We sell servo amplifiers to machine builders and want a matching 1 kW AC servo motor, made for us under contract. It will drive ball screws, belts and reducers on machines that already have the mounting face and cables below.

1. Volume: 8,000 a year.
2. Rating: 1 kW at 3000 rpm, with 3.18 N m continuous, 9.55 N m peak and 5000 rpm top speed. It runs bolted to a machine in 40 °C air, without a fan.
3. Amplifier: three-phase, 200 V, 6.7 A continuous, 20 A peak.
4. Mounting face: 130 mm square, 110 h7 pilot 6 mm high, four M8 screws on a 145 mm circle.
5. Shaft end: 24 h6, 50 mm long, tip 58 mm from the mounting face, key 8 x 7 x 40.
6. Shaft loads: 490 N across the middle of the shaft end and 100 N along it. Bearing life 20,000 h at 3000 rpm.
7. Room: at most 150 mm behind the mounting face and 125 mm above the axis, plugs excluded. Mass at most 6.5 kg.
8. Response: rotor inertia at most 4 kg cm². Cogging at most 2% of rated torque, peak to peak.
9. Feedback: absolute angle to 16 bits a turn over a serial pair, on 5 V. Turns are counted through a power cut, drawing at most 25 µA from our 3.6 V battery.
10. Cables: power receptacle MS3102A22-22P (A, B, C phases, D earth) and feedback receptacle MS3102A20-29P. Exposed metal must be earthed through pin D.
11. Protection: IP67 with plugs mated, apart from the shaft's passage, which may face gearbox oil.
12. Service: the feedback unit can be changed without drawing the rotor.
13. No holding brake.
14. Price aim: 240 US dollars ex works, with tooling spread over three years.

The designer's answer:

**What the ratings ask**

3.18 N m at 314 rad/s is 1 kW. Peak torque is three times that. The belt load acts 33 mm in front of the mounting face. With bearing centres at 12.5 and 82 mm behind the face, the overhang is 45.5 mm and the span 69.5 mm. The rear bearing sees 490 × 45.5 / 69.5 = 321 N and the front one 811 N.

The room behind the face is the tight limit: 150 mm has to hold two bearings, the stator and an encoder.

**Choices that set the length and the cost**

| Choice | Taken | Alternative | Why it loses |
|---|---|---|---|
| Rotor | 60 across, 31.5 long | 45 across, 56 long for the same volume | 24.5 mm longer: 160.5 mm behind the face |
| | | 75 across, 20 long | yoke and magnets grow from 2.5 to 3.9 kg cm²; with the shaft, 4.4 |
| Winding | one coil on each of 12 teeth | coils spread over several slots | end turns need about 20 mm per end, against 9.5 here: about 157 mm |
| Housing | extruded tube | die-cast tube | 1° of draft over 75 mm adds 1.3 mm per side, and a large die must be paid off over 24,000 motors |
| Encoder | unit with its own bearings | disc straight on the motor shaft | 0.02 mm of run-out at 16 mm radius is 13 steps of a 16-bit turn |
| Front bearing | 6205, about 14 kN | 6005, about 11.9 kN | 17,600 h at 811 N |

**Torque from a short rotor**

The rotor volume is 89 cm³, so rated torque needs 3.18 / (2 × 89 × 10⁻⁶) = 18 kPa of shear in the gap, and peak torque 54 kPa. Eight NdFeB magnets, 18 wide and 5 thick, can supply that.

Each coil has 156 turns of 0.53 wire, and four coils lie in parallel in a phase. I estimate 0.58 N m/A cold and 0.53 hot. At 6.7 A that is 3.6 N m hot; at 20 A, with some saturation, about 9.9 N m. A coil holds about 16.4 m of wire, or 1.75 Ω hot, so the copper loss is 12 × 1.675² × 1.75 = 59 W.

The magnet crowns have a 16 mm radius. The distance from magnet to iron widens from 1 mm at the crown to 2.3 mm at the edges, which softens the pull as an edge passes a slot. An aramid band 0.25 thick leaves 0.75 mm of air. At 5000 rpm each magnet pulls outward with about 130 N, which puts about 22 MPa in the band.

**Holding a steel core in an aluminium tube**

The core is shrunk in at 180 °C. The fit carries torque and heat, so it has to survive the housing's growth. Limits on the punched rim and an H7 bore give 0.115 to 0.26 mm of interference. With the housing at 85 °C and the core at 95 °C, growth takes 0.075, and the loosest pair keeps 0.04. Over a 3.4 mm wall that still carries about 140 N m at a friction of 0.15. The tightest pair strains the cold housing to 0.26 / 120 × 69 GPa = 150 MPa on average, and more at its grooves, against a yield of 170. That peak has to be worked out, and the rim's upper limit lowered if it yields. A pin only clocks the core as it goes in.

**Bearings and shaft**

The front 6205 locates the shaft. Its outer ring stands 0.2 out of the flange, so a holding plate clamps it. The rear 6203 slides under 70 N from a wave washer, which takes up growth along the shaft. Both sit in steel liners, because a bare aluminium seat would open round the ring when warm.

The mating standard sets the shaft end, and strength doesn't: bending at the front bearing is 14.5 MPa, or about 44 with a notch factor of 3 for the circlip groove, against some 250 that C45 endures.

**An encoder that comes off as a unit**

A steel hub on two small bearings carries a glass disc with 512 lines, each divided by 128. It sits on a 1:10 taper. The centre screw draws it tight, and an M6 thread in the hub takes a forcing screw to free it. A 0.3 mm spring-steel flexure stops the frame from turning and lets the shaft move lengthwise.

The lamp takes 10 mA, far above the battery limit. During a power cut, two magnetic latches and a sleeping controller therefore count turns, on a regulator of their own.

**Pieces, materials and processes**

| Pieces | Material | Process and what it asks |
|---|---|---|
| Housing | 6063-T6 | extruded, bored, milled; constant section, so cooling grooves add no machining |
| Flange, rear bracket, encoder cover, power block | A380 | die-cast; draft, cored pockets, stock on machined seats |
| Stator lamination | M270-35A, 0.35 | progressive die; 720,000 sheets a year |
| Tooth insulator | PBT-GF30 V0 | moulded in halves, pushed on from both ends |
| Shaft | C45 | turned, seats ground; run-outs beside shoulders |
| Rotor yoke | sintered steel | pressed; straight sides, bored afterwards |
| Balance rings | brass C260 | blanked, bored |
| Bearing liners | C45 | turned from tube |
| Holding plate; flexure | DC01; 301 strip | stamped |
| Encoder frame; hub | 6061-T6; 303 | turned |
| Connection and encoder boards | FR4 | etched |
| Grommet; block and power gaskets | NBR | moulded; die-cut |

Bearings, magnets, wire, slot liners, seals, screws, receptacles, disc, lamp and receiver are bought.

**Leads, earth and water**

A ring-shaped board behind the coils joins their 24 ends into three phases and a star point. A keyed plug reaches it through a lined window in the housing. Slack lies in the power block, so the wired receptacle can be laid aside. The earth lead has more slack than the phase leads and ends on its own screw in the housing.

Flat gaskets under and over the block lie inside 1.1 mm metal lips. The lips land on bare metal, so one joint both seals and earths. The feedback receptacle is joined to the encoder cover in the same way. A painted shell on a plain flat gasket would reach earth only through its screws, and a fault could leave it live to the touch. Its shell is therefore plated in conductive zinc-nickel and lands on a bare lip, 0.8 to 1.3 mm wide, round the gasket. O-rings of 1.5 cord in a 1.15 space are squeezed by 23% at both housing ends and the encoder cover. The shaft's lip seal opens toward the oil.

**Assembly and service**

1. Stack, line, wind, connect and varnish the stator; shrink it into the housing.
2. Build and balance the rotor. Press it into the flange's bearing and fit the circlip through the seal's seat.
3. Guide the rotor into the stator, add the bracket, and tighten four M6 through bolts.
4. Fit block, plug, earth terminal and power receptacle.
5. Draw the calibrated encoder onto its taper; fit cover and feedback receptacle. The shaft seal and key go in last.

To change the encoder, remove the receptacle, harness plug, cover, two flexure screws and centre screw, then force the hub off. The rotor stays in place.

**Check against the brief**

| Target | Verdict |
|---|---|
| 8,000 a year | not shown; the processes suit it, but winding and assembly capacity has to be worked out |
| 3.18 and 9.55 N m within 6.7 and 20 A | to be tested; estimates 3.6 and 9.9 N m hot |
| Continuous rating in 40 °C air | to be tested |
| 5000 rpm on 200 V | to be tested; no-load voltage 0.58/√3 × 524 = 175 V |
| Mounting face, shaft end | met: 130 square, pilot 110 h7 x 6, four M8 on 145; 24 h6 x 50, tip at 58, key 8 x 7 x 40 |
| 20,000 h bearing life | met on fatigue: (14/0.811)³ million turns = 28,600 h; 100 N along the shaft and 70 N of preload, 0.21 of the 811 N, add nothing; grease life to be tested |
| 150 behind, 125 above | met: 136 and 113.6 mm |
| 6.5 kg | met: estimated 5.6 kg |
| 4 kg cm² | met: shaft 0.5, yoke 1.4, magnets 1.1, balance rings 0.5, bearing rings and encoder about 0.15, in all about 3.7 |
| Cogging 2% | to be tested; estimate 0.05 N m, 1.6% |
| 16 bits | met in resolution, 512 × 128 = 65,536; accuracy to be tested |
| Battery 25 µA | to be tested; estimate 15 µA |
| Receptacles and pin order | met for both types and for power pins A to C phases, D earth; the buyer has yet to give the feedback pins and serial protocol |
| Earthing | to be tested; castings and both receptacles join on bare metal, and the resistance from the feedback shell to pin D is measured before release |
| IP67 | to be tested |
| Encoder change | met |
| No brake | met; the shaft holds nothing without current |
| 240 dollars | not costed; extruded housing, sintered yoke and cored castings serve it; parts, labour and tooling have to be priced |

Open points, and last a trade-off I accept:

- At a uniform 100 °C the loosest core fit falls to about 0.005 mm, some 17 N m against a peak of 9.55; if the heat run comes near that, the rim's lower limit must rise.
- Little voltage is left for torque at 5000 rpm; the voltage under load must be calculated, then turns or field weakening settled with the buyer.
- The winding has no temperature sensor, so the amplifier must model its heat; unless the buyer confirms that it does, a thermistor must be added.
- A new encoder needs the magnets' offset stored again.

design.py (build123d, millimetres) builds the pieces and their assembly, and ends with product, the parts list, where each made piece names the folder of its shop programs. Its other words: bodies: what moves as one, the first standing still; joins: how the copies of a body hold; joints: a tree, each at 0 in the pose drawn; flexible: thin and springy; cables: drawn only; order: each copy with the way it comes from, and how far; show: about six seconds of the product at work; stands: false if it is held, hung or bolted down; mounted: what a wall, door or bench holds; in_place: wound, tied or threaded where it sits; yearly: how many are made in a year; spec: the ratings, loads, sizes and flows of such a product; drives: what moves each axis; tolerances: datums, sizes and fits that matter, by piece. Part 1 of 3:

FILE: design.py
"""AC servo motor, 1 kW at 3000 rpm, 130 mm flange, keyed shaft, serial encoder, no brake.

Round pieces are built along their own z, which lies along the motor's x. Names that end in _X are
places along the motor's axis, measured from the mounting face toward the shaft's tip.
"""
import functools
import math

from build123d import *


FRAME = 130  # across the flats of flange, housing and rear bracket
AXIS_HEIGHT = FRAME / 2
DRAFT, CORE_DRAFT = 1, 3  # degrees, on the outside of die castings and in their pockets
CAST_FILLET = 0.6
STOCK = 0.5  # left on cast faces that are machined
LEAD_IN = 0.8  # chamfer of spigots and large bores
EDGE = 0.4  # chamfer of small seats
SPIGOT_PLAY = 0.02  # flange and rear bracket in the housing: the middle of g6, in H7 bores
COVER_PLAY = 0.1  # on the encoder cover's spigot, which only seals
SHRINK_FIT = 0.09  # liners in their castings; 70 K of warming takes 0.04 of it
STATOR_FIT = 0.2  # stack in the housing, which outgrows it by 0.014 in 10 K: at 100 C, with the H7 bore at its top, 0.055 is left
GLUE_PLAY = 0.02  # in round seats that are bonded or soldered
LIGHT_FIT = 0.02  # key in its keyway, pins in their inserts, plugs in their sockets
PITCH = {2.5: 0.45, 3: 0.5, 4: 0.7, 6: 1, 8: 1.25}  # ISO metric coarse
CLEAR = {2.5: 2.9, 3: 3.4, 4: 4.5, 6: 6.6, 8: 9}  # ISO 273 medium
DRILL_POINT = 140
CORD, CORD_DEPTH, CORD_WIDTH, CORD_AT = 1.5, 1.15, 2.1, 2  # O-rings and their grooves
GASKET, GASKET_SET = 1, 0.8  # flat gaskets, free and squeezed
BLOCK_SEAL = (3.1, 5.7, 1)  # bonded seals under the screws whose holes reach the inside

# Flange: the standard face of 130 mm servo motors, pilot 110 h7, four holes for M8 on 145
FLANGE_CORNER_D, FLANGE_BLEND = 163, 8
FLANGE_PLATE, FLANGE_THICK = 7.5, 13
FLANGE_NOTCH, FLANGE_NOTCH_R, FLANGE_NOTCH_BLEND = 42.5, 9, 1.2  # 8.5 of room round each mounting hole, for an ISO 7089 M8 washer
PILOT_D, PILOT_H = 110, 6
MOUNT_CIRCLE, MOUNT_SCREW = 145, 8
FLANGE_RIBS, RIB = 6, 3.5
FRONT_POCKET, FRONT_FLOOR, FRONT_RIB_TOP = (26.5, 49), -1, 3
BACK_POCKET, BACK_FLOOR, BACK_RIB_TOP = (34.5, 55), -5.5, -15
RECESS_R, RECESS_WALL, RECESS_FLOOR, RECESS_CORNER_R = 57.5, 3.5, -6, 1.2  # core out the rim from the mounting face
BOLT_BOSS_D, BOLT_CORE_D = 11.5, 4.6
SEAL_OD, SEAL_W, SEAL_X, SEAL_STOP_D = 40, 7, -1.5, 36  # the front circlip passes the seal's stop
RELIEF_D, RELIEF_X = 46, -3  # clears the front bearing's inner ring and circlip

# Bearings as bore, outside, width, inner ring's rim; circlips (DIN 471) as groove, thickness, back, lug, lug width, gap, eye
FRONT_BEARING, FRONT_CLIP = (25, 52, 15, 33.6), (23.9, 1.2, 3, 4.4, 4, 4.2, 2)  # 6205
REAR_BEARING, REAR_CLIP = (17, 40, 12, 24.4), (16.2, 1, 2.3, 3.8, 3.4, 3.3, 1.7)  # 6203
ENCODER_BEARING, ENCODER_CLIP = (12, 24, 6, 15.8), (11.5, 1, 1.8, 3.3, 3.4, 3.3, 1.7)  # 6901 with C3 clearance, as the taper swells the hub
CLIP_PLAY = 0.1
BEARING_FIT = 0.006  # the shaft in its two inner rings: the middle of k5
FRONT_BEARING_X = -20  # its rear face
NIP = 0.2  # the outer ring stands so far out of the flange, and 0.08 at its narrowest, so that the holding plate clamps it
FLANGE_BACK_X = FRONT_BEARING_X + NIP
FRONT_SEAT_X = FRONT_BEARING_X + FRONT_BEARING[2]
LINER_PLAY, LINER_SHORT = 0.05, 0.2  # shrinking in closes a liner's bore by 0.03, and the bearing still slides
FRONT_LINER = (FRONT_BEARING[1] + LINER_PLAY, 58, FRONT_BEARING[2] - NIP - LINER_SHORT)  # bore, outside, length
REAR_LINER = (REAR_BEARING[1] + LINER_PLAY, 46, 14)
WAVE_HIGH, WAVE_PRESS = 1.9, 0.2
REAR_WAVE = (33.2, 39.6, 0.5, WAVE_HIGH)  # bore, outside, thickness, fitted height; 3 high when free, 70 N as fitted
PLATE_T, PLATE_BORE, PLATE_OD, PLATE_EAR_R = 4, 45, 62, 8  # holding plate
PLATE_SCREW_R, PLATE_PAD_D, PLATE_CORE_D, PLATE_THREAD, PLATE_SINK = 38, 11, 3, 9, 9.2  # its screws end blind in the flange

# Housing
HOUSING_L = 75
HOUSING_X = -FLANGE_THICK - HOUSING_L  # its rear face
NOTCH, NOTCH_BEVEL, NOTCH_R = 42, 6.5, 1.5  # the recessed corners
GROOVE_W, GROOVE_FIRST, GROOVE_PITCH, GROOVE_R = 4.4, 13.5, 7, 0.8
GROOVE_DEPTHS = (2.5, 4.5, 6.5, 2)  # from the middle of a face outward; the top has the outer two only
PANEL_W, PANEL_DEPTH = 17, 1
FLUTE_R, FLUTE_DEPTH, FLUTE_PITCH, WALL_FLUTES, BEVEL_FLUTES = 0.5, 0.35, 1.5, 9, 5
EXTRUDED_BORE, FRONT_BORE, STATOR_OD = 116.5, 118, 120
BOLT_OUT, BOLT_SIDE = 57.5, 35.5
BOLTS = [(-BOLT_OUT, BOLT_SIDE), (BOLT_SIDE, BOLT_OUT), (BOLT_OUT, -BOLT_SIDE), (-BOLT_SIDE, -BOLT_OUT)]  # one to a face
DOWEL_AT, DOWEL_D, DOWEL_L, DOWEL_IN, DOWEL_HOLE, DOWEL_HOLE_DEEP = (BOLT_SIDE, -BOLT_OUT), 4, 10, 6, 4.4, 5
WINDOW_X, WINDOW_L, WINDOW_W, WINDOW_R = -72, 12, 21, 4.5  # for the phase plug, behind the stack's seat
GROMMET_WALL, GROMMET_L, GROMMET_RIM, GROMMET_RIM_T, GROMMET_GRIP = 1.3, 4.5, 0.9, 1.2, 0.2
EARTH_X, EARTH_TURN, EARTH_WASHER = -49, 145, (4.6, 7.6, 0.9)  # under the power block's opening

# Rear bracket, from its joint with the housing
BRACKET_T = 4
BRACKET_SPIGOT, BRACKET_HUB_D, BRACKET_HOLE = 7, 56, 20
BRACKET_RIBS, BRACKET_POCKET, BRACKET_RIB_TOP, BRACKET_BOSS_D = 8, (29, 54.5), 5, 10
BRACKET_HUB_TOP = REAR_LINER[2] - WAVE_HIGH
BRACKET_BACK = -5.5  # behind the wave washer's seat
COVER_SPIGOT_D, COVER_SPIGOT_BORE, COVER_SPIGOT_L = 74, 65, 6
POST_D = 8  # carries the flexure
COVER_THREAD, FLEXURE_THREAD = 7.2, 6.6  # tapped depths

# Encoder cover, from its joint with the bracket
COVER_X = HOUSING_X - BRACKET_T
COVER_D, COVER_L, COVER_WALL, COVER_EDGE_R = 79, 41, 3, 1.5
CROWN_H, CROWN_FOOT_R, CROWN_TOP_R = 3, 34, 20
COLLAR_D, COLLAR_L = 88, 10.5
COVER_SCREW_R, EAR_R, EAR_SEAT, EAR_BORE = 45, 5.8, 6, 7.6
FIN_L, FIN_END_R, FIN_CORNER_R = 40.8, 1, 4
FINS = ((0, 45.5, 3.8), (9, 45, 3.8), (17.5, 42, 3.8), (25, 38.5, 4.6))  # offset, reach and root thickness, on both sides
TOWER_W, TOWER_TOP = 39.5, 66
TOWER_ROOM, TOWER_LIP, TOWER_BOSS_D, TOWER_RELIEF, TOWER_THREAD = 31, 1.3, 7, 2.5, 6  # the lip round the gasket is bare and earths the feedback receptacle

# Receptacles to MIL-DTL-5015 as flange, hole pitch, thread, mouth, rear barrel, pin, solder cup
POWER_X, POWER = -61, (41.3, 31.8, 34.9, 30, 31.8, 3.6, 5.2)  # MS3102A22-22P, 1 3/8-18 UNEF
FEEDBACK_X, FEEDBACK = -114, (38.1, 29.4, 31.8, 27, 28.6, 1.6, 2.4)  # MS3102A20-29P, 1 1/4-18 UNEF
SHELL_FLANGE, SHELL_FRONT, SHELL_REAR, SHELL_DEEP, SHELL_HOLE, PIN_SUNK, CUP_L = 3, 19, 8, 14, 3.2, 1, 5.5
POWER_PINS = [(5, 5), (5, -5), (-5, -5), (-5, 5)]  # insert 22-22: A to D, clockwise from the key on the mating face, are U, V, W and earth
PIN_RINGS = ((0, 1), (4.8, 5), (9.6, 11))  # radius and count of the feedback pins

# Power block, about the receptacle's axis
BLOCK_H, BLOCK_WALL, BLOCK_FRONT, BLOCK_BACK, BLOCK_W, BLOCK_TOP, BLOCK_FOOT_R, BLOCK_TOP_R = 26.6, 3.5, 30.5, 24, 42.6, 41.4, 6, 4.5
BLOCK_ROOM_D, BLOCK_ROOM_W, BLOCK_HOLE = 35, 24, 32.5
BLOCK_LIP, GASKET_PLAY = 1.1, 0.3  # the lips round both gaskets land on bare metal: they earth block and receptacle, and set the squeeze
BLOCK_DOWELS, BLOCK_DOWEL_D, BLOCK_DOWEL_L, BLOCK_DOWEL_IN, BLOCK_DOWEL_HOLE, BLOCK_DOWEL_DEEP = [(23.5, 16), (23.5, -16)], 3, 8, 3.5, 3.2, 5

# Stator: 12 teeth
SLOTS, SHEETS, SHEET_T = 12, 90, 0.35  # the press stacks to height, within 0.3, which takes 87 or 88 coated sheets
STACK = SHEETS * SHEET_T
STACK_FRONT_X = -34
STACK_X = STACK_FRONT_X - STACK
STATOR_BORE, TOOTH_W, SHOE_BACK, SLOT_FLOOR, SLOT_MOUTH = 62, 10, 32.8, 52.5, 2.8
WELD_GROOVES, WELD_GROOVE_R, WELD_GROOVE_AT = 6, 1.5, 60.5
KEY_PIN_AT, KEY_PIN_L, PIN_TOP = (-39, 0), 8, FRAME / 2 - 0.3  # only clocks the stator as it goes in; the shrink fit takes the torque
PIN_SLOT_W, PIN_SLOT_FLOOR, PIN_SLOT_R = 4.2, 56.4, 0.5
FILM, FILM_OUT = 0.25, 2  # the slot liner, whose back stands out at both ends of the stack
LINING, LINING_PLAY, LINING_DRAFT, LINING_L, LINING_CAP = 1.1, 0.05, 0.5, 15, 1.2
INNER_CHEEK, OUTER_CHEEK = (16.1, 6), (25, 9.5)  # width and height of the insulator's two cheeks; the winding needle, 1.6 wide, has 2.3 between neighbours
COIL_IN = 35.7  # keeps the wire 3 from the bare tip of the shoe
TERMINAL_AT, TERMINAL_PITCH, BOSS_D, BOSS_FOOT, BOSS_TOP = 53.9, 20, 3.2, 2.2, 6.2  # two pins behind each outer cheek, over the slot liner's ends
TERMINAL_PIN_W, TERMINAL_PIN_L, TERMINAL_PIN_FOOT, TERMINAL_SEAT = 0.8, 9, 3, 1  # square wire, whose corners cut 0.07 into a round seat
TERMINAL_PIN_D = TERMINAL_PIN_W * math.sqrt(2)
TAIL_D, TAIL_SLOT, WRAP_L = 0.6, 1.2, 2  # the coil's ends pass through slots in the cheek and are wrapped round the pins
BOARD_T, RING_OD, RING_ID, TERMINAL_HOLE = 1.6, 117, 66, 1.4
RING_X = STACK_X - OUTER_CHEEK[1]  # the board's face toward the coils
PHASE_SOCKET_AT, PHASE_SOCKET = 58.9, (16, 6.4, 7, 7.1)  # its mouth; width, length, height, and how far its plug stands out
LEAD_PITCH, LEAD_AT, LEAD_HOLE, LEAD_D = 5, 55.5, 1.6, 1.9  # the socket's contacts; AWG 16 in PTFE

# Rotor: 8 poles
POLES, YOKE_FLATS, YOKE_OD, MAGNET_W, MAGNET_PLAY, ROTOR_OD, BAND_T = 8, 50, 56, 18, 0.1, 60, 0.25
MAGNET_CROWN_R = 16
MAGNET_EDGE, ROTOR_SEAT, ROTOR_FIT = 0.3, 28, 0.04
BALANCE_OD, BALANCE_T = 56, 3

# Shaft: end 24 h6 x 50, key to DIN 6885
SHAFT_D, SHAFT_TIP_X, SHAFT_END_L, TIP_CHAMFER = 24, 58, 50, 1
KEY_W, KEY_H, KEY_L, KEYWAY_DEEP, KEY_ANGLE = 8, 7, 40, 4, -15
TIP_THREAD = 16  # M8 centre hole
COLLAR_SHAFT_D, REAR_SHOULDER_D = 32, 22
UNDERCUT_W, UNDERCUT_DEEP = 1.6, 0.3  # run-out for the grinding wheel
REAR_SHOULDER_X = HOUSING_X + REAR_BEARING[2]
TAPER, TAPER_D, TAPER_L, TAPER_THREAD = 10, 9, 10, 8.5  # 1 in 10, 9 at the hub's mouth
TAPER_FIT = 0.01  # the centre screw draws the encoder's hub 0.1 up the taper, with 2.6 kN
PULL_THREAD = 6  # in the hub, for a screw that forces it off again; the centre screw passes through its core

# Encoder
FLEXURE_T, FLEXURE_BORE, FLEXURE_HUB_D, FLEXURE_RING, FLEXURE_BRIDGE, FLEXURE_EYE_R = 0.3, 25, 46, (26, 29.5), 8, 4
FLEXURE_OUTER_R, FLEXURE_INNER_R = 30.5, 18.5  # its screws to the bracket and to the encoder frame
FLEXURE_X = COVER_X - COVER_SPIGOT_L
ENCODER_X = FLEXURE_X - FLEXURE_T  # the frame's front face
ENCODER_D, ENCODER_FLOOR, ENCODER_STEP, ENCODER_STOP_D, CHAMBER_D = 52, 14.4, 1, 20.5, 40
ENCODER_SPACER = (12.1, 18, 1.2)  # between the inner rings
ENCODER_WAVE = (20.2, 23.6, 0.25, ENCODER_SPACER[2])  # between the outer rings; 2.2 high when free, 20 N as fitted
BOARD_SCREW_R, BOARD_SCREW_ANGLES, BOARD_THREAD, BOARD_HOLE, BOARD_EYE = 23, (30, 150, 270), 5.2, 2.7, 17.5
BOARD_DOWEL_D, BOARD_DOWEL_L, BOARD_DOWEL_IN, BOARD_DOWEL_HOLE = 2, 6, 4, 2.05
TRACK_R, LAMP_ANGLE, LAMP_SEAT, LAMP_HOLE, WIRE_WAY, WIRE_SLOT_DEEP = 16, 210, 7.8, 4.8, 6, 5.5
LAMP_D, LAMP_L, LAMP_RIM_D, LAMP_RIM, LAMP_LENS, LAMP_LEAD, LAMP_LEAD_PITCH = 4.7, 6.5, 5.4, 0.5, 1.3, 2, 2.5  # TO-18 with a lens
HUB_NOSE, HUB_SHOULDER_D, HUB_FLANGE_D, HUB_FLANGE_AT, HUB_FLANGE_T, HUB_L, HUB_BORE, HUB_BORE_L = 2.5, 15, 22, 17.6, 1.5, 22.8, 7.5, 12
HUB_X = ENCODER_X + HUB_NOSE
DISC_D, DISC_BORE, DISC_T = 38, 12.2, 1  # its bore leaves room to push the track true
TURN_MAGNET, PILOT_PLAY = (12, 16, 2.5), 0.04  # two poles across its diameter
RECEIVER_W, RECEIVER_H, READ_GAP = 5, 0.9, 0.25  # the gap lies between the disc's chrome side and the receiver's mask
ENCODER_L = HUB_FLANGE_AT + HUB_FLANGE_T + DISC_T + READ_GAP + RECEIVER_H - HUB_NOSE
SOCKET_AT, WAYS, WAY_PITCH = 23.5, 7, 1.25
HARNESS_SOCKET, LAMP_SOCKET = (12, 4.1, 4.3, 3), (5.75, 4.1, 4.3, 3)  # JST GH: width, length, height, and how far the plug stands out
SIGNAL_D, LAMP_WIRE_D = 0.9, 0.7


def polar(r, angle):
    return r * math.cos(math.radians(angle)), r * math.sin(math.radians(angle))


def square(pitch):
    return [(sx * pitch / 2, sy * pitch / 2) for sx, sy in ((1, 1), (-1, 1), (-1, -1), (1, -1))]


def level(z):
    return Plane.XY.offset(z)


def under(z):
    """A plane that looks along -z, for what tapers that way."""
    return Plane((0, 0, z), (1, 0, 0), (0, 0, -1))


def lean(height, angle=DRAFT):
    return height * math.tan(math.radians(angle))


def half_section(points):
    """A section of (radius, z) points, to revolve about z."""
    with BuildSketch(Plane.XZ) as section:
        with BuildLine():
            Polyline(*points, close=True)
        make_face()
    return section.sketch


def cord_groove(d, shoulder, way):
    """The O-ring groove of a spigot that runs from its shoulder along way."""
    r, near, far = d / 2, shoulder + way * CORD_AT, shoulder + way * (CORD_AT + CORD_WIDTH)
    return [(r, near), (d / 2 - CORD_DEPTH, near), (d / 2 - CORD_DEPTH, far), (r, far)]


def drill_depth(d, thread):
    """Full depth of the core hole under a thread."""
    return thread + 2 * PITCH[d]


def core_hole(d):
    return round(d - PITCH[d] + 0.001, 1) if d != 2.5 else d - PITCH[d]


def point_length(d):
    return d / 2 / math.tan(math.radians(DRILL_POINT / 2))


def drilled(d, depth):
    """A blind hole from z = 0 down, with the drill's point."""
    with BuildPart() as hole:
        revolve(half_section([(0, 0), (d / 2, 0), (d / 2, -depth), (0, -depth - point_length(d))]), Axis.Z)
    return hole.part


def tapped(d, thread):
    """A blind tapped hole from z = 0 down."""
    with BuildPart() as hole:
        add(drilled(core_hole(d), drill_depth(d, thread)))
        Cylinder(d / 2, thread, align=(Align.CENTER, Align.CENTER, Align.MAX))
    return hole.part


def sector_pocket(radii, count, plane, depth):
    """One of count cored pockets between radial ribs, sunk from plane; its middle lies on +x."""
    spread = 180 / count
    with BuildPart() as pocket:
        with BuildSketch(plane) as mouth:
            Circle(radii[1])
            Circle(radii[0], mode=Mode.SUBTRACT)
            with Locations((RIB / 2 / math.sin(math.radians(spread)), 0)):
                Polygon((0, 0), polar(FRAME, -spread), polar(FRAME, spread), align=None, mode=Mode.INTERSECT)
            fillet(mouth.vertices(), 3)
        extrude(amount=depth, taper=CORE_DRAFT)
        fillet(pocket.faces().sort_by(Axis(plane.origin, plane.z_dir))[-1].edges(), 1.2)
    return pocket.part


def ring_pocket(radii, mouth, floor):
    """The ring-shaped room over the ribs of sector pockets."""
    slope = lean(abs(mouth - floor), CORE_DRAFT)
    inner, outer = radii[0] - 0.3, radii[1] + 0.3
    return half_section([(inner - slope, mouth), (inner, floor), (outer, floor), (outer + slope, mouth)])


# ---- Flange

SWING = FLANGE_CORNER_D / 2 + 1
FRONT_SPIGOT_R = (FRONT_BORE - SPIGOT_PLAY) / 2
FLANGE_SPIGOT = [(FRONT_SPIGOT_R - LEAD_IN, FLANGE_BACK_X), (FRONT_SPIGOT_R, FLANGE_BACK_X + LEAD_IN), (FRONT_SPIGOT_R, -FLANGE_THICK), (SWING, -FLANGE_THICK)]
FLANGE_GROOVE = cord_groove(FRONT_BORE, -FLANGE_THICK, -1)
FLANGE_BORE = [(FRONT_LINER[1] / 2 + EDGE, FLANGE_BACK_X), (FRONT_LINER[1] / 2, FLANGE_BACK_X + EDGE), (FRONT_LINER[1] / 2, FRONT_SEAT_X),
               (RELIEF_D / 2, FRONT_SEAT_X), (RELIEF_D / 2, RELIEF_X), (SEAL_STOP_D / 2, RELIEF_X), (SEAL_STOP_D / 2, SEAL_X)]
FLANGE_SEAL_SEAT = [(SEAL_OD / 2 + EDGE, PILOT_H), (SEAL_OD / 2, PILOT_H - 1), (SEAL_OD / 2, SEAL_X), (SEAL_STOP_D / 2, SEAL_X)]
FLANGE_PILOT = [(PILOT_D / 2 - EDGE, PILOT_H), (PILOT_D / 2, PILOT_H - EDGE), (PILOT_D / 2, 0), (SWING, 0)]
MOUNT_HOLES = [polar(MOUNT_CIRCLE / 2, 45 + 90 * k) for k in range(4)]
PLATE_SCREWS = [(PLATE_SCREW_R, 0), (-PLATE_SCREW_R, 0)]
NOTCHES = square(2 * FLANGE_NOTCH + FRAME / 2)


@functools.cache
def flange_cores():
    """What the die's front half cores out: eight recesses between pilot and rim, and the roots of the holding plate's two bosses."""
    corner = FRAME / 2 + 2 * RECESS_WALL
    with BuildPart() as cores:
        with BuildSketch(level(STOCK)):
            Rectangle(FRAME - 2 * RECESS_WALL, FRAME - 2 * RECESS_WALL)
            with Locations(*NOTCHES):
                RectangleRounded(corner, corner, FLANGE_NOTCH_R + RECESS_WALL, mode=Mode.SUBTRACT)
            with PolarLocations(0, 4, 0, 180):
                Rectangle(2 * FRAME, RIB, mode=Mode.SUBTRACT)
            Circle(RECESS_R, mode=Mode.SUBTRACT)
            with Locations(*BOLTS):
                Circle(BOLT_BOSS_D / 2, mode=Mode.SUBTRACT)
            offset(amount=-RECESS_CORNER_R)
            offset(amount=RECESS_CORNER_R)
        extrude(amount=RECESS_FLOOR - STOCK, taper=CORE_DRAFT)
        with BuildSketch(level(FRONT_FLOOR)):
            with Locations(*PLATE_SCREWS):
                Circle(PLATE_PAD_D / 4)
        extrude(amount=RECESS_FLOOR - FRONT_FLOOR, taper=CORE_DRAFT)
        fillet(cores.edges().group_by(Axis.Z)[0], CAST_FILLET)
    return cores.part


@functools.cache
def flange_casting():
    """The die casting with its stock; the die parts at the mounting face."""
    front, back, cores = PILOT_H + STOCK, FLANGE_BACK_X - STOCK, flange_cores()
    with BuildPart() as casting:
        with BuildSketch(under(STOCK)) as outline:
            Rectangle(FRAME, FRAME)
            Circle(FLANGE_CORNER_D / 2, mode=Mode.INTERSECT)
            fillet(outline.vertices(), FLANGE_BLEND)
        extrude(amount=FLANGE_THICK + 2 * STOCK, taper=DRAFT)
        with BuildSketch(level(-FLANGE_THICK - STOCK)):
            with Locations(*NOTCHES):
                RectangleRounded(FRAME / 2, FRAME / 2, FLANGE_NOTCH_R)
        extrude(amount=FLANGE_THICK + STOCK - FLANGE_PLATE, taper=2 * DRAFT, mode=Mode.SUBTRACT)
        steps = [e for e in casting.edges() if e.center().Z < -FLANGE_PLATE and abs((e @ 0).Z - (e @ 1).Z) > 1]
        fillet([e for e in steps if max(abs(e.center().X), abs(e.center().Y)) > FRAME / 2 - 1], FLANGE_NOTCH_BLEND)
        pilot, spigot = PILOT_D / 2 + STOCK, FRONT_BORE / 2 + STOCK
        revolve(half_section([(0, front), (pilot, front), (pilot + 0.2, STOCK), (pilot + 0.2, -FLANGE_THICK), (spigot + 0.2, -FLANGE_THICK), (spigot, back), (0, back)]), Axis.Z)
        with BuildSketch(level(-FLANGE_THICK - STOCK)):
            with Locations(*BOLTS):
                Circle(BOLT_CORE_D / 2)
        extrude(amount=FLANGE_THICK + 2 * STOCK, taper=CORE_DRAFT, mode=Mode.SUBTRACT)
        revolve(ring_pocket(FRONT_POCKET, front, FRONT_RIB_TOP), Axis.Z, mode=Mode.SUBTRACT)
        revolve(ring_pocket(BACK_POCKET, back, BACK_RIB_TOP), Axis.Z, mode=Mode.SUBTRACT)
        front_pocket = sector_pocket(FRONT_POCKET, FLANGE_RIBS, under(FRONT_RIB_TOP), FRONT_RIB_TOP - FRONT_FLOOR)
        back_pocket = sector_pocket(BACK_POCKET, FLANGE_RIBS, level(BACK_RIB_TOP), BACK_FLOOR - BACK_RIB_TOP)
        with PolarLocations(0, FLANGE_RIBS):
            add(front_pocket, mode=Mode.SUBTRACT)
        with PolarLocations(0, FLANGE_RIBS, 180 / FLANGE_RIBS):
            add(back_pocket, mode=Mode.SUBTRACT)
        with BuildSketch(under(BACK_FLOOR)):
            with Locations(*PLATE_SCREWS):
                Circle(PLATE_PAD_D / 2)
        extrude(amount=BACK_FLOOR - back, taper=2 * DRAFT)
        with BuildSketch(level(back)):
            with Locations(*PLATE_SCREWS):
                Circle(PLATE_CORE_D / 2)
        extrude(amount=PLATE_THREAD, taper=1.5 * DRAFT, mode=Mode.SUBTRACT)
        add(cores, mode=Mode.SUBTRACT)
        seal, stop, relief, liner = (d / 2 - STOCK for d in (SEAL_OD, SEAL_STOP_D, RELIEF_D, FRONT_LINER[1]))
        revolve(half_section([(0, front), (seal, front), (seal - 0.3, SEAL_X + STOCK), (stop - 0.2, SEAL_X + STOCK), (stop, RELIEF_X - STOCK), (relief - 0.2, RELIEF_X - STOCK),
                              (relief, FRONT_SEAT_X - STOCK), (liner - 0.4, FRONT_SEAT_X - STOCK), (liner + 0.2, back), (0, back)]), Axis.Z, mode=Mode.SUBTRACT)
    return casting.part


def make_flange():
    with BuildPart() as flange:
        add(flange_casting())
        revolve(half_section(FLANGE_SPIGOT + FLANGE_PILOT[::-1] + FLANGE_SEAL_SEAT[:-1] + FLANGE_BORE[::-1]), Axis.Z, mode=Mode.INTERSECT)
        revolve(half_section(FLANGE_GROOVE), Axis.Z, mode=Mode.SUBTRACT)
        with Locations(*MOUNT_HOLES):
            Hole(CLEAR[MOUNT_SCREW] / 2)
        with Locations(*BOLTS):
            Hole(6 / 2)
        for places, z, hole in ((PLATE_SCREWS, FLANGE_BACK_X, tapped(4, PLATE_THREAD)), ([DOWEL_AT], -FLANGE_THICK, drilled(DOWEL_HOLE, DOWEL_HOLE_DEEP))):
            with Locations(*[Location((x, y, z), (180, 0, 0)) for x, y in places]):
                add(hole, mode=Mode.SUBTRACT)
    return flange.part


# ---- Housing

STATOR_STOP = STACK_FRONT_X - HOUSING_X
HOUSING_BORE = [(STATOR_OD / 2 + LEAD_IN, 0), (STATOR_OD / 2, 2 * LEAD_IN), (STATOR_OD / 2, STATOR_STOP), (FRONT_BORE / 2, STATOR_STOP),
                (FRONT_BORE / 2, HOUSING_L - 2 * LEAD_IN), (FRONT_BORE / 2 + LEAD_IN, HOUSING_L)]
BLOCK_SCREWS = square(POWER[1])


def body_outline():
    """The square with its four recessed corners, which housing and bracket share."""
    with BuildSketch() as outline:
        Rectangle(FRAME, FRAME)
        with PolarLocations(0, 4):
            Polygon((NOTCH + NOTCH_BEVEL, NOTCH), (FRAME, NOTCH), (FRAME, FRAME), (NOTCH, FRAME), (NOTCH, NOTCH + NOTCH_BEVEL), align=None, mode=Mode.SUBTRACT)
        fillet(outline.vertices(), NOTCH_R)
    return outline.sketch


@functools.cache
def housing_section():
    """The extruded profile."""
    face, proud = FRAME / 2, FLUTE_R - FLUTE_DEPTH
    with BuildSketch() as profile:
        add(body_outline())
        plain = profile.vertices()
        for k, depth in enumerate(GROOVE_DEPTHS):
            with PolarLocations(0, 4) if k > 1 else PolarLocations(0, 3, 180, 270):
                with Locations(*[(face, side * (GROOVE_FIRST + k * GROOVE_PITCH)) for side in (1, -1)]):
                    Rectangle(2 * depth, GROOVE_W, mode=Mode.SUBTRACT)
        fillet([v for v in profile.vertices() if min(v.distance_to(p) for p in plain) > 0.01], GROOVE_R)
        with PolarLocations(face, 3, 180, 270):
            RectangleRounded(2 * PANEL_DEPTH, PANEL_W, GROOVE_R, mode=Mode.SUBTRACT)
        wall = [(NOTCH + proud, NOTCH + NOTCH_BEVEL + (k + 1) * FLUTE_PITCH) for k in range(WALL_FLUTES)]
        middle = NOTCH + NOTCH_BEVEL / 2 + proud / math.sqrt(2)
        steps = [(k - (BEVEL_FLUTES - 1) / 2) * FLUTE_PITCH / math.sqrt(2) for k in range(BEVEL_FLUTES)]
        with PolarLocations(0, 4):
            with Locations(*wall, *[(y, x) for x, y in wall], *[(middle + s, middle - s) for s in steps]):
                Circle(FLUTE_R, mode=Mode.SUBTRACT)
        Circle(EXTRUDED_BORE / 2, mode=Mode.SUBTRACT)
        with Locations(*BOLTS):
            Circle(CLEAR[6] / 2, mode=Mode.SUBTRACT)
    return profile.sketch


def make_housing():
    """z = 0 is its rear face, +y its top."""
    top = Plane((0, FRAME / 2, -HOUSING_X), (0, 0, 1), (0, 1, 0))
    wall = FRAME / 2 - STATOR_OD / 2
    with BuildPart() as housing:
        extrude(housing_section(), amount=HOUSING_L, dir=(0, 0, 1))
        revolve(half_section([(0, 0), *HOUSING_BORE, (0, HOUSING_L)]), Axis.Z, mode=Mode.SUBTRACT)
        with BuildSketch(top):
            with Locations((WINDOW_X, 0)):
                RectangleRounded(WINDOW_L, WINDOW_W, WINDOW_R)
            with Locations(*[(POWER_X + x, y) for x, y in BLOCK_SCREWS]):
                Circle(3 / 2)
            with Locations((EARTH_X, 0)):
                Circle(4 / 2)
            with Locations(KEY_PIN_AT):
                Circle((DOWEL_D - LIGHT_FIT) / 2)
        extrude(amount=-2 * wall, mode=Mode.SUBTRACT)
        block_dowel_hole = drilled(BLOCK_DOWEL_D, BLOCK_DOWEL_IN + 1)
        with Locations(top):
            with Locations(*[(POWER_X + x, y) for x, y in BLOCK_DOWELS]):
                add(block_dowel_hole, mode=Mode.SUBTRACT)
        dowel_hole = drilled(DOWEL_D, DOWEL_IN + 1)
        with Locations(Location((*DOWEL_AT, HOUSING_L)), Location((*DOWEL_AT, 0), (180, 0, 0))):
            add(dowel_hole, mode=Mode.SUBTRACT)
    return housing.part


# ---- Rear bracket

REAR_SPIGOT_R, COVER_SPIGOT_R = (STATOR_OD - SPIGOT_PLAY) / 2, (COVER_SPIGOT_D - COVER_PLAY) / 2
POST_END = -BRACKET_T - COVER_SPIGOT_L
BRACKET_JOINT = [(REAR_SPIGOT_R - LEAD_IN, BRACKET_SPIGOT), (REAR_SPIGOT_R, BRACKET_SPIGOT - LEAD_IN), (REAR_SPIGOT_R, 0), (SWING, 0)]
BRACKET_COVER_SEAT = [(COVER_SPIGOT_R - LEAD_IN, POST_END), (COVER_SPIGOT_R, POST_END + LEAD_IN), (COVER_SPIGOT_R, -BRACKET_T), (SWING, -BRACKET_T)]
BRACKET_GROOVES = cord_groove(STATOR_OD, 0, 1), cord_groove(COVER_SPIGOT_D, -BRACKET_T, -1)
BRACKET_BORE = [(REAR_LINER[1] / 2 + EDGE, BRACKET_HUB_TOP), (REAR_LINER[1] / 2, BRACKET_HUB_TOP - EDGE), (REAR_LINER[1] / 2, -WAVE_HIGH),
                (BRACKET_HOLE / 2, -WAVE_HIGH), (BRACKET_HOLE / 2, BRACKET_BACK - STOCK)]
COVER_SCREWS = [polar(COVER_SCREW_R, 45 + 90 * k) for k in range(4)]
POSTS = [(FLEXURE_OUTER_R, 0), (-FLEXURE_OUTER_R, 0)]


@functools.cache
def bracket_casting():
    """The die casting with its stock; the die parts at the joint with the housing."""
    top, back, end = BRACKET_HUB_TOP + STOCK, -BRACKET_T - STOCK, POST_END - STOCK
    hub, spigot, seat, ring = BRACKET_HUB_D / 2, STATOR_OD / 2 + STOCK, COVER_SPIGOT_D / 2 + STOCK, COVER_SPIGOT_BORE / 2
    with BuildPart() as casting:
        extrude(under(STOCK) * body_outline(), amount=STOCK - back, taper=2 * DRAFT)
        revolve(half_section([(0, top), (hub - 0.2, top), (hub, BRACKET_RIB_TOP), (BRACKET_POCKET[1] + 0.3, BRACKET_RIB_TOP), (BRACKET_POCKET[1] + 0.5, BRACKET_SPIGOT),
                              (spigot, BRACKET_SPIGOT), (spigot + 0.2, STOCK), (seat + 0.2, STOCK), (seat + 0.2, back), (seat, end), (ring + 0.3, end), (ring, BRACKET_BACK), (0, BRACKET_BACK)]), Axis.Z)
        pocket = sector_pocket(BRACKET_POCKET, BRACKET_RIBS, under(BRACKET_RIB_TOP), BRACKET_RIB_TOP)
        with PolarLocations(0, BRACKET_RIBS, 180 / BRACKET_RIBS):
            add(pocket, mode=Mode.SUBTRACT)
        with BuildSketch(level(0)):
            with Locations(*COVER_SCREWS):
                Circle(BRACKET_BOSS_D / 2)
        extrude(amount=BRACKET_SPIGOT, taper=2 * DRAFT)
        with BuildSketch(under(BRACKET_BACK)):
            with Locations(*POSTS):
                Circle(POST_D / 2)
        extrude(amount=BRACKET_BACK - end, taper=CORE_DRAFT)
        liner, hole = REAR_LINER[1] / 2 - STOCK, BRACKET_HOLE / 2 - STOCK
        revolve(half_section([(0, top), (liner + 0.2, top), (liner - 0.4, STOCK - WAVE_HIGH), (hole, STOCK - WAVE_HIGH), (hole - 0.3, BRACKET_BACK), (0, BRACKET_BACK)]), Axis.Z, mode=Mode.SUBTRACT)
    return casting.part


def make_rear_bracket():
    with BuildPart() as bracket:
        add(bracket_casting())
        revolve(half_section([(REAR_SPIGOT_R - LEAD_IN, BRACKET_HUB_TOP)] + BRACKET_JOINT + BRACKET_COVER_SEAT[::-1] + [(BRACKET_HOLE / 2, POST_END)] + BRACKET_BORE[-2::-1]), Axis.Z, mode=Mode.INTERSECT)
        for groove in BRACKET_GROOVES:
            revolve(half_section(groove), Axis.Z, mode=Mode.SUBTRACT)
        with Locations(*BOLTS):
            Hole(CLEAR[6] / 2)
        with Locations(DOWEL_AT):
            Hole(DOWEL_HOLE / 2)
        for places, z, hole in ((COVER_SCREWS, -BRACKET_T, tapped(4, COVER_THREAD)), (POSTS, POST_END, tapped(3, FLEXURE_THREAD))):
            with Locations(*[Location((x, y, z), (180, 0, 0)) for x, y in places]):
                add(hole, mode=Mode.SUBTRACT)
    return bracket.part


# ---- Encoder cover

TOWER_AT = FEEDBACK_X - COVER_X
TOWER_SCREWS = square(FEEDBACK[1])
COVER_BORE_L = COVER_SPIGOT_L + 1
TOWER_PLANE = Plane((0, TOWER_TOP, TOWER_AT), (0, 0, 1), (0, 1, 0))


def cover_fin(reach, thick):
    """A fin that stands out along +x, with a round rear corner; its root lies inside the cover."""
    root, length = COVER_D / 4, FIN_L + STOCK
    with BuildPart() as fin:
        with BuildSketch(Plane.XZ) as side:
            Polygon((root, STOCK), (root, -FIN_L), (reach - lean(length), -FIN_L), (reach, STOCK), align=None)
            fillet(side.vertices().group_by(Axis.Y)[0].sort_by(Axis.X)[-1], FIN_CORNER_R)
        extrude(amount=thick, both=True)
        with BuildSketch(Plane.YZ):
            Polygon((-thick / 2, STOCK), (lean(length) - thick / 2, -FIN_L), (thick / 2 - lean(length), -FIN_L), (thick / 2, STOCK), align=None)
        extrude(amount=FRAME, mode=Mode.INTERSECT)
        fillet([e for e in fin.edges() if e.center().X > root + 1 and e.center().Z < 0 and abs(e.center().Y) > 0.5], FIN_END_R)
    return fin.part


def cover_room():
    """What the fixed core forms."""
    r, floor = COVER_SPIGOT_D / 2 - STOCK, COVER_WALL - COVER_L
    foot = r - lean(STOCK - floor, 1.5 * DRAFT)
    with BuildPart() as room:
        revolve(half_section([(0, STOCK), (r, STOCK), (foot, floor + 1), (foot - 1, floor), (CROWN_FOOT_R - 1, floor), (CROWN_TOP_R, floor - CROWN_H), (0, floor - CROWN_H)]), Axis.Z)
        with BuildSketch(level(STOCK)) as relief:  # thins the tower's front wall
            Rectangle(TOWER_W - 2 * COVER_WALL, FRAME / 2 - COVER_WALL, align=(Align.CENTER, Align.MIN))
            Circle(COVER_SPIGOT_D / 2 + COVER_WALL, mode=Mode.SUBTRACT)
            fillet(relief.vertices(), 1.5)
        extrude(amount=-TOWER_RELIEF - STOCK, taper=2 * CORE_DRAFT)
        fillet(room.edges().filter_by_position(Axis.Z, -TOWER_RELIEF - 0.1, 0.1 - TOWER_RELIEF), CAST_FILLET)
    return room.part


def tower_mouth():
    """The room in the tower, between the bosses for the receptacle's screws."""
    with BuildSketch(TOWER_PLANE.offset(2)) as mouth:
        Rectangle(TOWER_ROOM, TOWER_ROOM)
        with Locations(*TOWER_SCREWS):
            Circle(TOWER_BOSS_D / 2, mode=Mode.SUBTRACT)
        fillet(mouth.vertices(), 2)
    return mouth.sketch


def tower_core():
    """What the slide forms: the way from the receptacle down to the encoder."""
    mouth = tower_mouth()
    with BuildPart() as core:
        extrude(mouth, amount=COVER_D / 3 - TOWER_TOP, taper=1.5 * DRAFT)
    return core.part


@functools.cache
def cover_blank():
    """The outside of the die casting with its stock; the die parts at the joint with the bracket."""
    raw_top = TOWER_TOP + STOCK + lean(COVER_L)
    with BuildPart() as blank:
        with BuildSketch(under(STOCK)) as keyhole:
            Circle(COVER_D / 2)
            Rectangle(TOWER_W, raw_top, align=(Align.CENTER, Align.MAX))
            fillet([v for v in keyhole.vertices() if v.Y < -COVER_D / 4], 2.5)
        extrude(amount=COVER_L + STOCK, taper=DRAFT)
        fillet(blank.faces().sort_by(Axis.Z)[0].edges(), COVER_EDGE_R)
        revolve(half_section([(0, -COVER_L), (CROWN_FOOT_R, -COVER_L), (CROWN_TOP_R, -COVER_L - CROWN_H), (0, -COVER_L - CROWN_H)]), Axis.Z)
        with BuildSketch(under(STOCK)) as collar:
            Circle(COLLAR_D / 2)
            with Locations(*COVER_SCREWS):
                Circle(EAR_R)
            fillet([v for v in collar.vertices() if min(abs(v.X), abs(v.Y)) > EAR_R and abs(math.hypot(v.X, v.Y) - COLLAR_D / 2) < 0.01], 1)
        extrude(amount=COLLAR_L + STOCK, taper=1.5 * DRAFT)
        for offset, reach, thick in FINS:
            fin = cover_fin(reach, thick)
            with PolarLocations(0, 3, 180, 270):
                with Locations(*[(0, y) for y in sorted({offset, -offset})]):
                    add(fin)
        with BuildSketch(level(-COLLAR_L)):
            with Locations(*COVER_SCREWS):
                Circle(EAR_BORE / 2 + lean(COLLAR_L - EAR_SEAT, CORE_DRAFT))
        extrude(amount=COLLAR_L - EAR_SEAT, taper=CORE_DRAFT, mode=Mode.SUBTRACT)
        lengthwise = [e for e in blank.edges() if abs((e @ 0).Z - (e @ 1).Z) > FIN_L / 2 and e.center().Y < COVER_D / 2 - COLLAR_L]
        fillet([e for e in lengthwise if math.hypot(e.center().X, e.center().Y) < COVER_D / 2], CAST_FILLET)  # the fins' roots
    return blank.part


def make_encoder_cover():
    """z = 0 is its joint with the bracket, +y its top."""
    r = COVER_SPIGOT_D / 2
    room, way, hole = cover_room(), tower_core(), tapped(3, TOWER_THREAD)
    seat = FEEDBACK[0] - 2 * TOWER_LIP
    with BuildPart() as cover:
        add(cover_blank())
        add([room, way], mode=Mode.SUBTRACT)
        split(bisect_by=Plane.XY, keep=Keep.BOTTOM)
        split(bisect_by=TOWER_PLANE, keep=Keep.BOTTOM)
        with BuildSketch(TOWER_PLANE):
            RectangleRounded(seat, seat, (seat - FEEDBACK[1]) / 2)
        extrude(amount=-GASKET_SET, mode=Mode.SUBTRACT)
        revolve(half_section([(0, 0), (r + LEAD_IN, 0), (r, -LEAD_IN), (r, -COVER_BORE_L), (0, -COVER_BORE_L)]), Axis.Z, mode=Mode.SUBTRACT)
        with Locations(*COVER_SCREWS):
            Hole(CLEAR[4] / 2, COLLAR_L)
        with Locations(TOWER_PLANE):
            with Locations(*TOWER_SCREWS):
                add(hole, mode=Mode.SUBTRACT)
    return cover.part


# ---- Power block and receptacles

def block_foot(inset=0):
    with BuildSketch() as foot:
        with Locations(((BLOCK_FRONT - BLOCK_BACK) / 2, 0)):
            RectangleRounded(BLOCK_FRONT + BLOCK_BACK - 2 * inset, BLOCK_W - 2 * inset, BLOCK_FOOT_R - inset)
    return foot.sketch


def block_crown(inset=0):
    with BuildSketch() as crown:
        RectangleRounded(BLOCK_TOP - 2 * inset, BLOCK_TOP - 2 * inset, BLOCK_TOP_R - inset)
    return crown.sketch


def block_trough(z, front, back, narrower=0):
    """The long part of the room in the block, at height z."""
    with BuildSketch(level(z)) as trough:
        with Locations(((front - back) / 2, 0)):
            RectangleRounded(front + back - 2 * BLOCK_WALL, BLOCK_ROOM_W - narrower, 3)
    return trough.sketch


def block_blank():
    """The outside of the die casting with its stock; the die parts at its foot."""
    with BuildPart() as blank:
        loft([level(-STOCK) * block_foot(), level(BLOCK_H + STOCK) * block_crown()], ruled=True)
    return blank.part


@functools.cache
def block_casting():
    top, ceiling = BLOCK_H + STOCK, BLOCK_H - BLOCK_WALL
    front, back = (foot + (BLOCK_TOP / 2 - foot) * ceiling / BLOCK_H for foot in (BLOCK_FRONT, BLOCK_BACK))
    slope, blank = lean(ceiling, 2 * DRAFT), block_blank()
    with BuildPart() as casting:
        add(blank)
        loft([block_trough(-STOCK, BLOCK_FRONT, BLOCK_BACK), block_trough(ceiling, front, back, 2 * slope)], ruled=True, mode=Mode.SUBTRACT)
        revolve(half_section([(0, -STOCK), (BLOCK_ROOM_D / 2, -STOCK), (BLOCK_HOLE / 2, top), (0, top)]), Axis.Z, mode=Mode.SUBTRACT)
        extrude(level(-STOCK) * block_foot(BLOCK_LIP + STOCK), amount=GASKET_SET, taper=2 * CORE_DRAFT, mode=Mode.SUBTRACT)
    return casting.part


def make_power_block():
    dowel_hole = drilled(BLOCK_DOWEL_HOLE, BLOCK_DOWEL_DEEP)
    with BuildPart() as block:
        add(block_casting())
        split(bisect_by=level(0), keep=Keep.TOP)
        split(bisect_by=level(BLOCK_H), keep=Keep.BOTTOM)
        extrude(block_foot(BLOCK_LIP), amount=GASKET_SET, mode=Mode.SUBTRACT)
        extrude(level(BLOCK_H) * block_crown(BLOCK_LIP), amount=-GASKET_SET, mode=Mode.SUBTRACT)
        with Locations(*BLOCK_SCREWS):
            Hole(CLEAR[3] / 2)
        with Locations(*[Location((x, y, 0), (180, 0, 0)) for x, y in BLOCK_DOWELS]):
            add(dowel_hole, mode=Mode.SUBTRACT)
    return block.part


def make_block_gasket():
    foot, trough = block_foot(BLOCK_LIP + GASKET_PLAY), block_trough(0, BLOCK_FRONT, BLOCK_BACK)
    with BuildPart() as gasket:
        with BuildSketch():
            add(foot)
            add(trough, mode=Mode.SUBTRACT)
            Circle(BLOCK_ROOM_D / 2, mode=Mode.SUBTRACT)
            with Locations(*BLOCK_SCREWS):
                Circle(CLEAR[3] / 2, mode=Mode.SUBTRACT)
            with Locations(*BLOCK_DOWELS):
                Circle(BLOCK_DOWEL_HOLE / 2, mode=Mode.SUBTRACT)
        extrude(amount=GASKET)
    return gasket.part


def make_power_gasket():
    """Lies inside the lip on the block's top."""
    crown = block_crown(BLOCK_LIP + GASKET_PLAY)
    with BuildPart() as gasket:
        with BuildSketch():
            add(crown)
            Circle(BLOCK_HOLE / 2, mode=Mode.SUBTRACT)
            with Locations(*BLOCK_SCREWS):
                Circle(SHELL_HOLE / 2, mode=Mode.SUBTRACT)
        extrude(amount=GASKET)
    return gasket.part


def make_lead_grommet():
    """Lines the window's edges; z = 0 is the underside of its rim."""
    with BuildPart() as grommet:
        for over, height in ((GROMMET_GRIP, -GROMMET_L), (GROMMET_RIM, GROMMET_RIM_T)):
            with BuildSketch():
                RectangleRounded(WINDOW_L + 2 * over, WINDOW_W + 2 * over, WINDOW_R + over)
                RectangleRounded(WINDOW_L - 2 * GROMMET_WALL, WINDOW_W - 2 * GROMMET_WALL, WINDOW_R - GROMMET_WALL, mode=Mode.SUBTRACT)
            extrude(amount=height)
        chamfer(grommet.faces().sort_by(Axis.Z)[0].outer_wire().edges(), EDGE)
    return grommet.part


def shell_flange(sizes, bore=0):
    flange, pitch = sizes[:2]
    with BuildSketch() as plate:
        RectangleRounded(flange, flange, (flange - pitch) / 2)
        with Locations(*square(pitch)):
            Circle(SHELL_HOLE / 2, mode=Mode.SUBTRACT)
        if bore:
            Circle(bore / 2, mode=Mode.SUBTRACT)
    return plate.sketch


def receptacle(sizes, pins):
    """Shell and insert; z = 0 is the flange's underside."""
    thread, mouth, rear, pin = sizes[2:6]
    top, r = SHELL_FLANGE + SHELL_FRONT, thread / 2
    with BuildPart() as shell:
        extrude(shell_flange(sizes), amount=SHELL_FLANGE)
        revolve(half_section([(0, -SHELL_REAR), (rear / 2, -SHELL_REAR), (rear / 2, 0), (r - 0.9, 0), (r - 0.9, SHELL_FLANGE + 2), (r, SHELL_FLANGE + 3), (r, top - 0.8),
                              (r - 0.8, top), (mouth / 2 + EDGE, top), (mouth / 2, top - EDGE), (mouth / 2, top - SHELL_DEEP), (0, top - SHELL_DEEP)]), Axis.Z)
        with Locations((0, mouth / 2, top - SHELL_DEEP)):
            Box(2.2, 2.4, SHELL_DEEP - 1, align=(Align.CENTER, Align.CENTER, Align.MIN))  # polarising key
        with Locations(*pins):
            Hole((pin - LIGHT_FIT) / 2)
    return shell.part

def contact(sizes):
    """A pin with its solder cup, at the height at which it sits in its shell."""
    pin, cup = sizes[5:]
    tip, end = SHELL_FLANGE + SHELL_FRONT - PIN_SUNK, -SHELL_REAR - CUP_L
    with BuildPart() as part:
        revolve(half_section([(0, tip), (pin / 2, tip), (pin / 2, -SHELL_REAR), (cup / 2, -SHELL_REAR), (cup / 2, end), (0.3 * cup, end), (0.3 * cup, end + 3), (0, end + 3)]), Axis.Z)
        fillet(part.edges().sort_by(Axis.Z)[-1], 0.45 * pin)
    return part.part


def shell_gasket(sizes):
    """Lies inside the lip on the encoder cover's tower."""
    inside = (sizes[0] - 2 * (TOWER_LIP + GASKET_PLAY), *sizes[1:])
    with BuildPart() as gasket:
        extrude(shell_flange(inside, sizes[4] + 0.6), amount=GASKET)
    return gasket.part


FEEDBACK_PINS = [polar(r, 180 + 360 * k / count) for r, count in PIN_RINGS for k in range(count)]


# ---- Shaft and rotor

def clip_groove(d, clip, face, way):
    """The groove of a circlip that lies against face and extends along way."""
    far = face + way * (clip[1] + CLIP_PLAY)
    return [(d / 2, face), (clip[0] / 2, face), (clip[0] / 2, far), (d / 2, far)]


def undercut(d, shoulder, way):
    far = shoulder + way * UNDERCUT_W
    return [(d / 2, shoulder), (d / 2 - UNDERCUT_DEEP, shoulder), (d / 2 - UNDERCUT_DEEP, far), (d / 2, far)]


def taper_r(x, fit=TAPER_FIT):
    return (TAPER_D + fit - (HUB_X - x) / TAPER) / 2


SHAFT_STEP_X = SHAFT_TIP_X - SHAFT_END_L
SEAT_FRONT_X, SEAT_REAR_X = STACK_FRONT_X + BALANCE_T, STACK_X - BALANCE_T - 1
STUB_X, SHAFT_REAR_X = HOUSING_X - 3, HUB_X - TAPER_L
SEAT_R, FRONT_R, REAR_R = (ROTOR_SEAT + ROTOR_FIT) / 2, (FRONT_BEARING[0] + BEARING_FIT) / 2, (REAR_BEARING[0] + BEARING_FIT) / 2
SHAFT_FRONT = [(SHAFT_D / 2 - TIP_CHAMFER, SHAFT_TIP_X), (SHAFT_D / 2, SHAFT_TIP_X - TIP_CHAMFER), (SHAFT_D / 2, SHAFT_STEP_X), (FRONT_R, SHAFT_STEP_X - 1.5),
               (FRONT_R, FRONT_BEARING_X), (COLLAR_SHAFT_D / 2 - EDGE, FRONT_BEARING_X), (COLLAR_SHAFT_D / 2, FRONT_BEARING_X - EDGE), (COLLAR_SHAFT_D / 2, SEAT_FRONT_X)]
SHAFT_REAR = [(taper_r(SHAFT_REAR_X) - EDGE, SHAFT_REAR_X), (taper_r(SHAFT_REAR_X + EDGE), SHAFT_REAR_X + EDGE), (taper_r(HUB_X + 2), HUB_X + 2), (REAR_R - LEAD_IN, STUB_X), (REAR_R, STUB_X + LEAD_IN),
              (REAR_R, REAR_SHOULDER_X), (REAR_SHOULDER_D / 2 - EDGE, REAR_SHOULDER_X), (REAR_SHOULDER_D / 2, REAR_SHOULDER_X + EDGE), (REAR_SHOULDER_D / 2, SEAT_REAR_X),
              (SEAT_R - EDGE, SEAT_REAR_X), (SEAT_R, SEAT_REAR_X + 1), (SEAT_R, SEAT_FRONT_X), (COLLAR_SHAFT_D / 2, SEAT_FRONT_X)]
FRONT_GROOVES = [clip_groove(2 * FRONT_R, FRONT_CLIP, FRONT_SEAT_X, 1), undercut(2 * FRONT_R, FRONT_BEARING_X, 1)]
REAR_GROOVES = [clip_groove(2 * REAR_R, REAR_CLIP, HOUSING_X, -1), undercut(2 * REAR_R, REAR_SHOULDER_X, -1), undercut(2 * SEAT_R, SEAT_FRONT_X, -1)]
KEY_FLOOR, KEYWAY_W = SHAFT_D / 2 - KEYWAY_DEEP, KEY_W - LIGHT_FIT  # P9


def make_shaft():
    """z = 0 lies in the mounting face; the keyway looks along +y."""
    tip_hole, taper_hole = tapped(8, TIP_THREAD), tapped(4, TAPER_THREAD)
    with BuildPart() as shaft:
        revolve(half_section([(0, SHAFT_TIP_X), *SHAFT_FRONT, *SHAFT_REAR[-2::-1], (0, SHAFT_REAR_X)]), Axis.Z)
        for groove in FRONT_GROOVES + REAR_GROOVES:
            revolve(half_section(groove), Axis.Z, mode=Mode.SUBTRACT)
        with BuildSketch(Plane((0, KEY_FLOOR, SHAFT_TIP_X), (0, 0, 1), (0, 1, 0))):
            SlotOverall(2 * KEY_L, KEYWAY_W)
        extrude(amount=KEY_H, mode=Mode.SUBTRACT)
        for place, hole, d in ((Location((0, 0, SHAFT_TIP_X)), tip_hole, 8), (Location((0, 0, SHAFT_REAR_X), (180, 0, 0)), taper_hole, 4)):
            with Locations(place):
                add(hole, mode=Mode.SUBTRACT)
                Cone(0, d / 2 + EDGE, (d / 2 + EDGE) * math.sqrt(3), align=(Align.CENTER, Align.CENTER, Align.MAX), mode=Mode.SUBTRACT)  # 60 degree centre
    return shaft.part


def make_key():
    """Its square end lies at x = 0."""
    with BuildPart() as key:
        with BuildSketch():
            SlotOverall(2 * KEY_L, KEY_W)
            split(bisect_by=Plane.YZ, keep=Keep.BOTTOM)
        extrude(amount=KEY_H)
        chamfer(key.faces().sort_by(Axis.Z)[0].edges() + key.faces().sort_by(Axis.Z)[-1].edges(), 0.3)
    return key.part


def yoke_outline():
    with BuildSketch() as outline:
        Circle(YOKE_OD / 2)
        with PolarLocations(YOKE_FLATS / 2, POLES):
            Rectangle(ROTOR_OD - YOKE_FLATS, MAGNET_W + 2 * MAGNET_PLAY, align=(Align.MIN, Align.CENTER), mode=Mode.SUBTRACT)
        fillet(outline.vertices(), MAGNET_EDGE)
    return outline.sketch


def seat_bore(d, length):
    """A bore from z = 0 up, with its lead-in at the top."""
    return [(d / 2 + EDGE, length), (d / 2, length - EDGE), (d / 2, 0)]


def make_rotor_yoke():
    """Eight flats for the magnets, with a rib between each two."""
    with BuildPart() as yoke:
        extrude(yoke_outline(), amount=STACK)
        revolve(half_section([(0, STACK), *seat_bore(ROTOR_SEAT, STACK), (0, 0)]), Axis.Z, mode=Mode.SUBTRACT)
    return yoke.part


def make_magnet():
    """Loaf-shaped against cogging; its flat back lies at x = 0."""
    with BuildPart() as magnet:
        with BuildSketch() as loaf:
            Rectangle(ROTOR_OD, MAGNET_W, align=(Align.MIN, Align.CENTER))
            with Locations(((ROTOR_OD - YOKE_FLATS) / 2 - MAGNET_CROWN_R, 0)):
                Circle(MAGNET_CROWN_R, mode=Mode.INTERSECT)
            fillet(loaf.vertices(), MAGNET_EDGE)
        extrude(amount=STACK)
    return magnet.part


def make_magnet_band():
    """Wound under tension: it lies on the crowns and runs straight between them."""
    centres = ROTOR_OD / 2 - MAGNET_CROWN_R
    with BuildPart() as band:
        for r, mode in ((MAGNET_CROWN_R + BAND_T, Mode.ADD), (MAGNET_CROWN_R, Mode.SUBTRACT)):
            with BuildSketch() as hull:
                RegularPolygon(centres + r / math.cos(math.pi / POLES), POLES)
                fillet(hull.vertices(), r)
            extrude(amount=STACK, mode=mode)
    return band.part


def ring(bore, outside, length):
    with BuildPart() as part:
        with BuildSketch():
            Circle(outside / 2)
            Circle(bore / 2, mode=Mode.SUBTRACT)
        extrude(amount=length)
    return part.part


def make_balance_ring():
    with BuildPart() as balance:
        Cylinder(BALANCE_OD / 2, BALANCE_T, align=(Align.CENTER, Align.CENTER, Align.MIN))
        revolve(half_section([(0, BALANCE_T), *seat_bore(ROTOR_SEAT, BALANCE_T), (0, 0)]), Axis.Z, mode=Mode.SUBTRACT)
    return balance.part


# ---- Bearing seats

def liner(sizes):
    bore, outside, length = sizes
    with BuildPart() as sleeve:
        Cylinder((outside + SHRINK_FIT) / 2, length, align=(Align.CENTER, Align.CENTER, Align.MIN))
        chamfer(sleeve.edges().filter_by(GeomType.CIRCLE), EDGE)
        revolve(half_section([(0, length), *seat_bore(bore, length)[:2], (bore / 2, EDGE), (bore / 2 + EDGE, 0), (0, 0)]), Axis.Z, mode=Mode.SUBTRACT)
    return sleeve.part


def make_front_liner():
    return liner(FRONT_LINER)


def make_rear_liner():
    return liner(REAR_LINER)


def plate_outline():
    """A lozenge round the bearing and the two screws."""
    slant = math.degrees(math.acos((PLATE_OD / 2 - PLATE_EAR_R) / PLATE_SCREW_R))
    (hub_x, hub_y), (ear_x, ear_y) = polar(PLATE_OD / 2, slant), polar(PLATE_EAR_R, slant)
    with BuildSketch() as outline:
        with BuildLine():
            for s in (1, -1):
                ThreePointArc((s * (PLATE_SCREW_R + ear_x), -s * ear_y), (s * (PLATE_SCREW_R + PLATE_EAR_R), 0), (s * (PLATE_SCREW_R + ear_x), s * ear_y))
                Line((s * (PLATE_SCREW_R + ear_x), s * ear_y), (s * hub_x, s * hub_y))
                ThreePointArc((s * hub_x, s * hub_y), (0, s * PLATE_OD / 2), (-s * hub_x, s * hub_y))
                Line((-s * hub_x, s * hub_y), (-s * (PLATE_SCREW_R + ear_x), s * ear_y))
        make_face()
    return outline.sketch


def make_holding_plate():
    """z = 0 is its face toward the rotor, in which the screws' heads lie flush."""
    with BuildPart() as plate:
        extrude(plate_outline(), amount=PLATE_T, dir=(0, 0, 1))
        Hole(PLATE_BORE / 2)
        with Locations(*[Location((x, y, 0), (180, 0, 0)) for x, y in PLATE_SCREWS]):
            CounterSinkHole(CLEAR[4] / 2, PLATE_SINK / 2, counter_sink_angle=90)
    return plate.part


# ---- Stator

HALF_SLOT = 180 / SLOTS
TEETH = [90 + 2 * HALF_SLOT * k for k in range(SLOTS)]  # the first stands at the top
LINING_IN, LINING_OUT, LINING_SIDE = SHOE_BACK + FILM + LINING_PLAY, SLOT_FLOOR - FILM - LINING_PLAY, TOOTH_W / 2 + FILM + LINING_PLAY
SHOE_TIP = SHOE_BACK * math.tan(math.radians(HALF_SLOT)) - SLOT_MOUTH / 2 / math.cos(math.radians(HALF_SLOT))
TOOTH_PINS = [(TERMINAL_AT, side * TERMINAL_PITCH / 2) for side in (-1, 1)]
TERMINALS = [[tuple(Vector(p).rotate(Axis.Z, a))[:2] for p in TOOTH_PINS] for a in TEETH]
LEADS = [(k * LEAD_PITCH, LEAD_AT) for k in (-1, 0, 1)]


def slot_wall(inset=0):
    """Round one slot from shoe tip to shoe tip, so far clear of the iron; its middle lies on +x."""
    shoe, flank, floor = SHOE_BACK + inset, TOOTH_W / 2 + inset, SLOT_FLOOR - inset
    side = [tuple(Vector(p).rotate(Axis.Z, -HALF_SLOT))[:2] for p in ((shoe, SHOE_TIP), (shoe, flank), (floor, flank))]
    return [*side, (floor / math.cos(math.radians(HALF_SLOT)), 0), *[(x, -y) for x, y in side[::-1]]]


def slot_outline():
    """One slot with its mouth."""
    return [(STATOR_BORE / 2 - 2, -SLOT_MOUTH / 2), *slot_wall(), (STATOR_BORE / 2 - 2, SLOT_MOUTH / 2)]
